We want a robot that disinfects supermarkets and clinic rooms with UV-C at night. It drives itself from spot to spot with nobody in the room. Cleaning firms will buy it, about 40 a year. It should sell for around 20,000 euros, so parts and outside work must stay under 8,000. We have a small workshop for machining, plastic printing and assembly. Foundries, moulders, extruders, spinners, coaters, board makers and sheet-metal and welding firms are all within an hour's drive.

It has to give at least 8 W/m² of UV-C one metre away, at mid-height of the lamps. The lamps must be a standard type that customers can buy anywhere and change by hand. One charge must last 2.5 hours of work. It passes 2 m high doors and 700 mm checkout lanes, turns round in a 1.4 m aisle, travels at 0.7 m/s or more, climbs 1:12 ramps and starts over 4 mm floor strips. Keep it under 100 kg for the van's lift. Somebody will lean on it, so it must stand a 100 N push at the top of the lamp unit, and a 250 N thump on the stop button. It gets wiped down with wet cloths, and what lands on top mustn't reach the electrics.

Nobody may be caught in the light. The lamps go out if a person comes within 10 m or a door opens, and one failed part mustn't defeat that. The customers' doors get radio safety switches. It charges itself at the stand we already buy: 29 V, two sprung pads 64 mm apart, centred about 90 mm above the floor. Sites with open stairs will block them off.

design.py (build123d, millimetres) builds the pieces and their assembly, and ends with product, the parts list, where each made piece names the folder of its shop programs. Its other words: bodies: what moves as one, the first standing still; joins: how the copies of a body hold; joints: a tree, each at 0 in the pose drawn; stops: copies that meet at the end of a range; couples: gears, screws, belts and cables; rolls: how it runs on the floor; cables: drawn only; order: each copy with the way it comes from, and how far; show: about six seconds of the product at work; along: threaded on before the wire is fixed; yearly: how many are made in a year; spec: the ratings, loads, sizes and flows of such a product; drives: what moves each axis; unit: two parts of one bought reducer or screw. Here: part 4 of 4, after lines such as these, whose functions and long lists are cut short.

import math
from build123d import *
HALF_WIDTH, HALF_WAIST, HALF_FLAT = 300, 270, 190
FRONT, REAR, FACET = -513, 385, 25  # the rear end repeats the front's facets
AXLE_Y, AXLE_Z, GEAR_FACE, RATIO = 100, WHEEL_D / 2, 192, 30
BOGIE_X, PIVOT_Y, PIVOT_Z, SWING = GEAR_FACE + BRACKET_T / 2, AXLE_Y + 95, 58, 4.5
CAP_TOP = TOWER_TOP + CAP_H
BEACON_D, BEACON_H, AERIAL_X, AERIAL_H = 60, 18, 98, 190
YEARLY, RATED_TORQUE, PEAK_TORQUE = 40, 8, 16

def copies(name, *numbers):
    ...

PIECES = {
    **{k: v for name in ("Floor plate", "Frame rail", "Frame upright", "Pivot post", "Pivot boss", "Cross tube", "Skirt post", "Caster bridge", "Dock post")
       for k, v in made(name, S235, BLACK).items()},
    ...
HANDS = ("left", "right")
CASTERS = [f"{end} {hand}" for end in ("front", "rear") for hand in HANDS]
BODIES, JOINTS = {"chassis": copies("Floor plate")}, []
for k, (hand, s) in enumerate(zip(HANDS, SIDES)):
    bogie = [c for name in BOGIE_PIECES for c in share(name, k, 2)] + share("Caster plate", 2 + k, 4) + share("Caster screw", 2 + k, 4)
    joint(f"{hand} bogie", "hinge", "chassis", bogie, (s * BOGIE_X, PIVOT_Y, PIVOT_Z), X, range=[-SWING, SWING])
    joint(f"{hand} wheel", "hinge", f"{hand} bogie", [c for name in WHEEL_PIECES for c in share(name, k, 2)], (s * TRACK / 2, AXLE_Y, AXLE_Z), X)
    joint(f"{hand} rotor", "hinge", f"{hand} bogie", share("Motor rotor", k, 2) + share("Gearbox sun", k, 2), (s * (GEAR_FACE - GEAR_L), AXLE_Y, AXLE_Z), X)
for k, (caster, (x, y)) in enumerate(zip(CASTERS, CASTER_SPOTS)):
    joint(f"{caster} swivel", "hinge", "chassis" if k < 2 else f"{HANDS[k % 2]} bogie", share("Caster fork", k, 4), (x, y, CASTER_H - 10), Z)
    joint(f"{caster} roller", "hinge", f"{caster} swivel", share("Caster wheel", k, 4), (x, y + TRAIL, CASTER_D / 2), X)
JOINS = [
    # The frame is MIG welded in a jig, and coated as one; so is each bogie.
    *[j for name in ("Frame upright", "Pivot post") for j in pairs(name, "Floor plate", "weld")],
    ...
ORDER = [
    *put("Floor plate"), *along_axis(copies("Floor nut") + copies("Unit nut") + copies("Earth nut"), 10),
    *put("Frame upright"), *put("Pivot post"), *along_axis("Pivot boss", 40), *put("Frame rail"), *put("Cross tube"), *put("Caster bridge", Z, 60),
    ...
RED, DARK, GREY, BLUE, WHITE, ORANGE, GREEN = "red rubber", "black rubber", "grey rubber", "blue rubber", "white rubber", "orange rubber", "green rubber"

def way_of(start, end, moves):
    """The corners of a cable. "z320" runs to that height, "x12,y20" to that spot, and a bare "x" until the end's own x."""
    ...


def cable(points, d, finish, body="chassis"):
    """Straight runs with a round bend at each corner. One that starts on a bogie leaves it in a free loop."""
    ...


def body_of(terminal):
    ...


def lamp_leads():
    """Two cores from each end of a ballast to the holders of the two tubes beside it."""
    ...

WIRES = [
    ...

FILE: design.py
    ("Ballast-4 bottom 0", "Tower socket-1 out 5", 5, WHITE, "z264 x-88 y x"),
    ("Ballast-5 bottom 0", "Tower socket-1 out 4", 5, WHITE, "z288 x-88 y x"),
    ("Leakage breaker-1 earth", "Earth block-1 breaker", 3, GREEN, "z292 x192 y304 z x"),
    ("Earth block-1 tray", "Earth lug-1 plug", 3, GREEN, "y116 x y"),
    ("Earth lug-2 plug", "Earth block-1 frame", 3, GREEN, "z144 x40 z216 y24 x108 z292 y x"),
    ("Earth lug-3 plug", "Earth block-1 tower", 3, GREEN, "z288 x108 y x"),
    # Drives and brakes
    ("Load fuses-1 driver", "Motor driver-1 plus", 4, RED, "y164 z220 x z268 y"),
    ("Minus block-1 driver", "Motor driver-1 minus", 4, DARK, "y88 x-240 z272 y x"),
    ("Motor stator-1 plug", "Motor driver-1 motor 1", 6, ORANGE, "y20 z124 x-24 z280 y-44 x y"),
    ("Motor brake-1 plug", "Brake relay-1 brake 1", 4, GREY, "y30 z108 y0 x20 z216 x y"),
    ("Motor encoder-1 plug", "Motor driver-1 encoder 1", 4, GREY, "y30 z108 y0 x-20 z216 x-136 y z268 x"),
    ("Motor stator-2 plug", "Motor driver-1 motor 2", 6, ORANGE, "y20 z124 x-32 z272 y-48 x y"),
    ("Motor brake-2 plug", "Brake relay-1 brake 2", 4, GREY, "y30 z108 y-28 x-20 z216 x228 y x"),
    ("Motor encoder-2 plug", "Motor driver-1 encoder 2", 4, GREY, "y30 z108 y-24 z220 y z280 x"),
    ("Motor driver-1 brakes", "Brake relay-1 driver", 4, GREY, "z y196 x240 y"),
    ("Battery fuses-1 brakes", "Brake relay-1 plus", 3, RED, "z324 x-68 y184 x156 y z344 x"),
    ("Minus block-1 brakes", "Brake relay-1 minus", 3, DARK, "z284 y264 x-164 y x152 z344 x"),
    ("Brake release-1 brakes", "Brake relay-1 key", 4, GREY, "y308 z232 x244 y z"),
    # Charging
    ("Contact lug-1 plug", "Charge relay-1 dock", 4, RED, "y-467 x100 z112 x172.5 y-438 y-408,z133 y-44 z92 x-32 y12 z220 x-88 y140 z x"),
    ("Contact lug-2 plug", "Minus block-1 dock", 4, DARK, "y-467 x-100 z112 x-172.5 y-438 y-408,z133 y-12 z92 x-36 z x-188 z296 y x"),
    ("Charging socket-1 plus", "Charge relay-1 socket", 4, RED, "y328 z224 x z"),
    ("Charging socket-1 minus", "Minus block-1 socket", 4, DARK, "y324 x z"),
    ("Charge relay-1 out", "Charge diode-1 in", 4, RED, "z292 x-184 y188 x z"),
    ("Charge diode-1 out", "Battery fuses-1 charge", 4, RED, "y308 x"),
    ("Charge relay-1 coil", "Control board-1 charge", 4, GREY, "z356 x-120 y x"),
    ("Charge relay-1 minus", "Minus block-1 relay", 3, DARK, "z288 x-200 y304 x z"),
    # Converters
    ("Control fuses-1 24", "Converter 24 V-1 plus", 3, RED, "z324 y188 x z352 y"),
    ("Minus block-1 24", "Converter 24 V-1 minus", 3, DARK, "z y192 x180 z352 y x"),
    ("Control fuses-1 12", "Converter 12 V-1 plus", 3, RED, "z320 y192 x z356 y"),
    ("Minus block-1 12", "Converter 12 V-1 minus", 3, DARK, "z336 y196 x180 z356 y x"),
    ("Control fuses-1 5", "Converter 5 V-1 plus", 3, RED, "z320 y184 x z348 y"),
    ("Minus block-1 5", "Converter 5 V-1 minus", 3, DARK, "z328 x-148 y188 x180 z348 y x"),
    ("Converter 24 V-1 out", "Safety relay-1 supply", 4, GREY, "x248 y"),
    ("Converter 12 V-1 lamps", "Lamp relay-1 supply", 4, GREY, "x248 y"),
    ("Converter 12 V-1 receiver", "Door receiver-1 supply", 3, GREY, "x240 y"),
    ("Converter 12 V-1 board", "Control board-1 power", 4, GREY, "z220 x228 y z248 x"),
    ("Converter 12 V-1 router", "Router-1 power", 4, GREY, "z228 y8 x z260 y"),
    ("Converter 5 V-1 out", "Computer-1 power", 4, GREY, "z228 x152 z304 y x"),
    # Stop circuit
    ("Stop switch-1 plug", "Safety relay-1 stop", 4, GREY, "z312 x156 y z348 x"),
    ("Reset button-1 plug", "Safety relay-1 reset", 4, GREY, "y188 z264 y z236 x248 z"),
    ("Brake release-1 stop", "Safety relay-1 release", 4, GREY, "y308 z224 x248 y68 z y"),
    ("Scanner base-1 field", "Safety relay-1 left", 4, GREY, "z131.5 y-300 z106 y-8 x20 z224 y-52 x y"),
    ("Scanner base-2 field", "Safety relay-1 right", 4, GREY, "z131.5 y-300 z106 y-44 x28 z144 y-16 z224 y x"),
    ("Scanner base-1 select", "Safety relay-1 left select", 4, GREY, "z135.5 y-44 x164 z108 x28 y z220 x"),
    ("Scanner base-2 select", "Safety relay-1 right select", 4, GREY, "z135.5 y-32 z104 x-20 y x24 z220 x"),
    ("Motor driver-1 speed", "Safety relay-1 speed", 4, GREY, "z268 x-132 z236 x256 z268 y z"),
    ("Safety relay-1 contactor 1", "Contactor-1 coil and mirror", 4, GREY, "z348 y184 z312 x y"),
    ("Safety relay-1 contactor 2", "Contactor-2 coil and mirror", 4, GREY, "z348 x y"),
    ("Safety relay-1 driver", "Motor driver-1 torque off", 4, GREY, "z348 x48 y x"),
    ("Safety relay-1 board", "Control board-1 safety", 4, GREY, "x248 y x"),
    # Person interlock
    ("Detector-1 plug", "Control board-1 detector 1", 3, GREY, "x5,y-5 z248 y x"),
    ("Detector-2 plug", "Control board-1 detector 2", 3, GREY, "x5,y5 z288 x y"),
    ("Detector-3 plug", "Control board-1 detector 3", 3, GREY, "x-5,y5 z284 x y"),
    ("Detector-4 plug", "Control board-1 detector 4", 3, GREY, "x-5,y-5 z260 y-232 x y"),
    ("Low detector-1 plug", "Control board-1 detector 5", 3, GREY, "z228 x z248 y"),
    ("Low detector-2 plug", "Control board-1 detector 6", 3, GREY, "z232 y z252 x"),
    ("Low detector-3 plug", "Control board-1 detector 7", 3, GREY, "z248 y300 z228 x240 y z248 x"),
    ("Low detector-4 plug", "Control board-1 detector 8", 3, GREY, "z228 y-164 x z248 y"),
    ("Lamp relay-1 loop out", "Control board-1 loop out", 4, GREY, "z220 x z256 y"),
    ("Control board-1 loop back", "Door receiver-1 in", 4, GREY, "z260 x240 y z"),
    ("Door receiver-1 out", "Lamp relay-1 loop back", 3, GREY, "z228 x228 y x"),
    ("Lamp relay-1 board", "Control board-1 lamps", 4, GREY, "x248 y x"),
    ("Lamp relay-1 contactor 1", "Lamp contactor-1 coil and mirror", 4, GREY, "z356 x164 y x"),
    ("Lamp relay-1 contactor 2", "Lamp contactor-2 coil and mirror", 4, GREY, "z356 y196 x244 y x"),
    # Fans, beacon and data
    ("Fan-1 plug", "Control board-1 fan 1", 4, GREY, "y328 x100 y x"),
    ("Fan-2 plug", "Control board-1 fan 2", 4, GREY, "y188 x24 z264 y x"),
    ("Beacon-1 plug", "Control board-1 beacon", 4, GREY, "z256 y x"),
    ("Battery-1 data", "Control board-1 battery", 4, GREY, "y-445 x112 z117 x167.5 y-413,z133 y-300 z108 y-16 x36 z248 y x"),
    ("Computer-1 board", "Control board-1 computer", 4, BLUE, "z284 y x"),
    ("Scanner base-1 data", "Computer-1 left", 4, BLUE, "z131.5 y-300 z100 y-12 x-16 z296 y x"),
    ("Scanner base-2 data", "Computer-1 right", 4, BLUE, "z131.5 y-300 z100 y-36 x-16 z288 y x"),
    ("Depth camera-1 plug", "Computer-1 camera", 4, BLUE, "z288 y x"),
    ("Inertial sensor-1 usb", "Computer-1 inertial", 4, BLUE, "z276 x"),
    ("Router-1 lan", "Computer-1 router", 5, BLUE, "z288 x y"),
    ("Motor driver-1 bus", "Computer-1 driver", 4, BLUE, "z276 x y"),
    ("Aerial-1 plug", "Door receiver-1 aerial", 3, GREY, "z324 y z344 x"),
    ("Aerial-2 plug", "Router-1 aerial", 3, GREY, "z288 x y"),
]

product = {
    "name": "UV-C disinfection mobile robot",
    "yearly": YEARLY,
    "pieces": PIECES,
    "bodies": BODIES,
    "joins": JOINS,
    "joints": JOINTS,
    "stops": [{"joint": f"{hand} bogie", "at": at, "between": [f"Drive bracket-{k + 1}", buffer]}
              for k, hand in enumerate(HANDS) for at, buffer in zip((SWING, -SWING), copies("Bump stop")[k::2])],

    "couples": [{"follows": f"{hand} rotor", "drive": f"{hand} wheel", "ratio": RATIO, "between": [f"Gearbox sun-{k + 1}", f"Gearbox output-{k + 1}"], "unit": True}
                for k, hand in enumerate(HANDS)],
    # 0.32 N m x 30 at 85% gives 8 N m; 3000 rpm gives 600 degrees a second, which is 0.78 m/s.
    "drives": [{"joint": f"{hand} wheel", "by": [f"Motor stator-{k + 1}", f"Motor rotor-{k + 1}"], "rated": RATED_TORQUE, "peak": PEAK_TORQUE, "speed": 600, "brake": True}
               for k, hand in enumerate(HANDS)],
    "rolls": {"along": [0, -1, 0], "wheels": [[f"{hand} wheel", f"Tyre-{k + 1}"] for k, hand in enumerate(HANDS)]
              + [[f"{caster} roller", f"Caster wheel-{k + 1}"] for k, caster in enumerate(CASTERS)]},
    # Battery, 25.6 V 70 Ah: 60 A fuse, battery fuses, isolator, control fuses; 10 mm2. About 21 A at work, 41 A at the motors' peak.
    #   With the isolator open only the charger's way in (25 A fuse) and the brake release (2 A fuse) are live.
    # Switched 25.6 V, behind both contactors and the inrush limiter (29 V over 4.7 ohm is 6 A): inverter (40 A fuse, 10 mm2, 17 A)
    #   and motor driver (20 A fuse, 2.5 mm2, 2 x 10 A peak). Each motor has a power cable (1.5 mm2) and an encoder cable to its channel.
    # Brakes, 2 x 0.3 A: they close without power. The driver opens them through the brake relay; the key on the hatch throws that relay over
    #   to the battery and opens the stop circuit, so that the robot can be pushed and cannot drive.
    #   Work ends at 15% of charge, which leaves enough for that.
    # 24 V 1.25 A converter: safety relay, and through it both contactor coils and both scanners. Five of its eight two-channel inputs are used:
    #   stop switch, brake key, two scanners, and the board's enable, which is two dry contacts of a relay on the board.
    #   Stop switch, key and enable drop the contactors until the reset button is pressed, which works only if both mirror contacts have closed.
    #   Anything in a scanner's protective field takes the driver's torque off and closes the brakes, without the computer.
    #   The safety relay reads both encoders and chooses that field over the select cables: 0.45 m ahead up to 0.78 m/s, 0.2 m ahead up to 0.4 m/s,
    #   0.2 m behind in reverse, or the swept side in a left or right turn. At a standstill and under 0.05 m/s (8 mm to stop) it is the outline alone,
    #   so the robot creeps onto its dock, and backs away from whatever stopped it. A wheel that outruns the chosen field stops it too.
    # 230 V 1.8 A from the inverter: leakage breaker, two lamp contactors in series, tower socket, five ballasts, twenty holders; three cores.
    #   Neutral and earth meet in the inverter. Frame, tray and tower each have a lead of their own from the earth block;
    #   skirts, covers, deck, lid, cap and head are screwed to them on bare lands that are masked in coating.
    # 12 V 2.5 A converter: router, door receiver, lamp relay with both lamp contactors, and control board. The board switches beacon and buzzer,
    #   feeds both fans and counts their turns, reads the battery's data plug and the charger's voltage, and can stop the charge relay.
    #   The lamp relay's two channels, each with its own test pulses, go out in one cable and come back in another. Each runs through a contact of the
    #   board's lamp enable, of each of the eight detectors and of the door receiver. A person, an opened door, a lost radio link, a dead detector
    #   or an open lead puts the lamps out, until the board gives a new start pulse and both mirror contacts have closed.
    #   A short across one channel leaves the other working, and the relay locks out when they disagree.
    #   All detectors reach 12 m (0.08 W/m2): four on the head over shelves and counters, four between the tiers from the floor up.
    #   The radio switches on the room's doors, which belong to the site, keep people out of what lies beyond or is hidden.
    #   At the start, and after a door has opened or the link was lost, the receiver's contacts stay open until the radio button outside the last door is pressed.
    # 5 V 6 A converter: computer, and over its USB ports depth camera and inertial sensor; data to scanners, driver, board and router.
    # Charging, 29 V 18 A: dock contacts or socket, charge relay, diode, 25 A fuse, battery; 4 mm2. The relay's coil lies between the charger's plus and
    #   a lead of its own to the minus block, so a flat battery charges too; the diode leaves relay and contacts dead as soon as the charger is gone.
    "cables": [cable(way_of(start, end, moves), d, finish, body_of(start)) for start, end, d, finish, moves in WIRES] + list(lamp_leads()),
    "order": ORDER,
    "show": [
        {"light": True, "seconds": 0.6},
        {"move": {"roll": 700}, "seconds": 2},
        {"move": {f"{caster} swivel": 180 for caster in CASTERS}, "seconds": 1},
        {"move": {"roll": 0}, "seconds": 2},
    ],
    "spec": {"size": [REAR - FRONT, 2 * HALF_WIDTH, CAP_TOP + AERIAL_H], "grams": 93000, "volts": 25.6, "watts": 540, "run_hours": 2.5,
             "loads": [{"joint": "left wheel", "newton_metres": PEAK_TORQUE}, {"on": "Top plate-1", "newtons": 100, "way": [1, 0, 0]},
                       {"on": "Stop switch-1", "newtons": 250, "way": [0, 0, -1]}]},
}
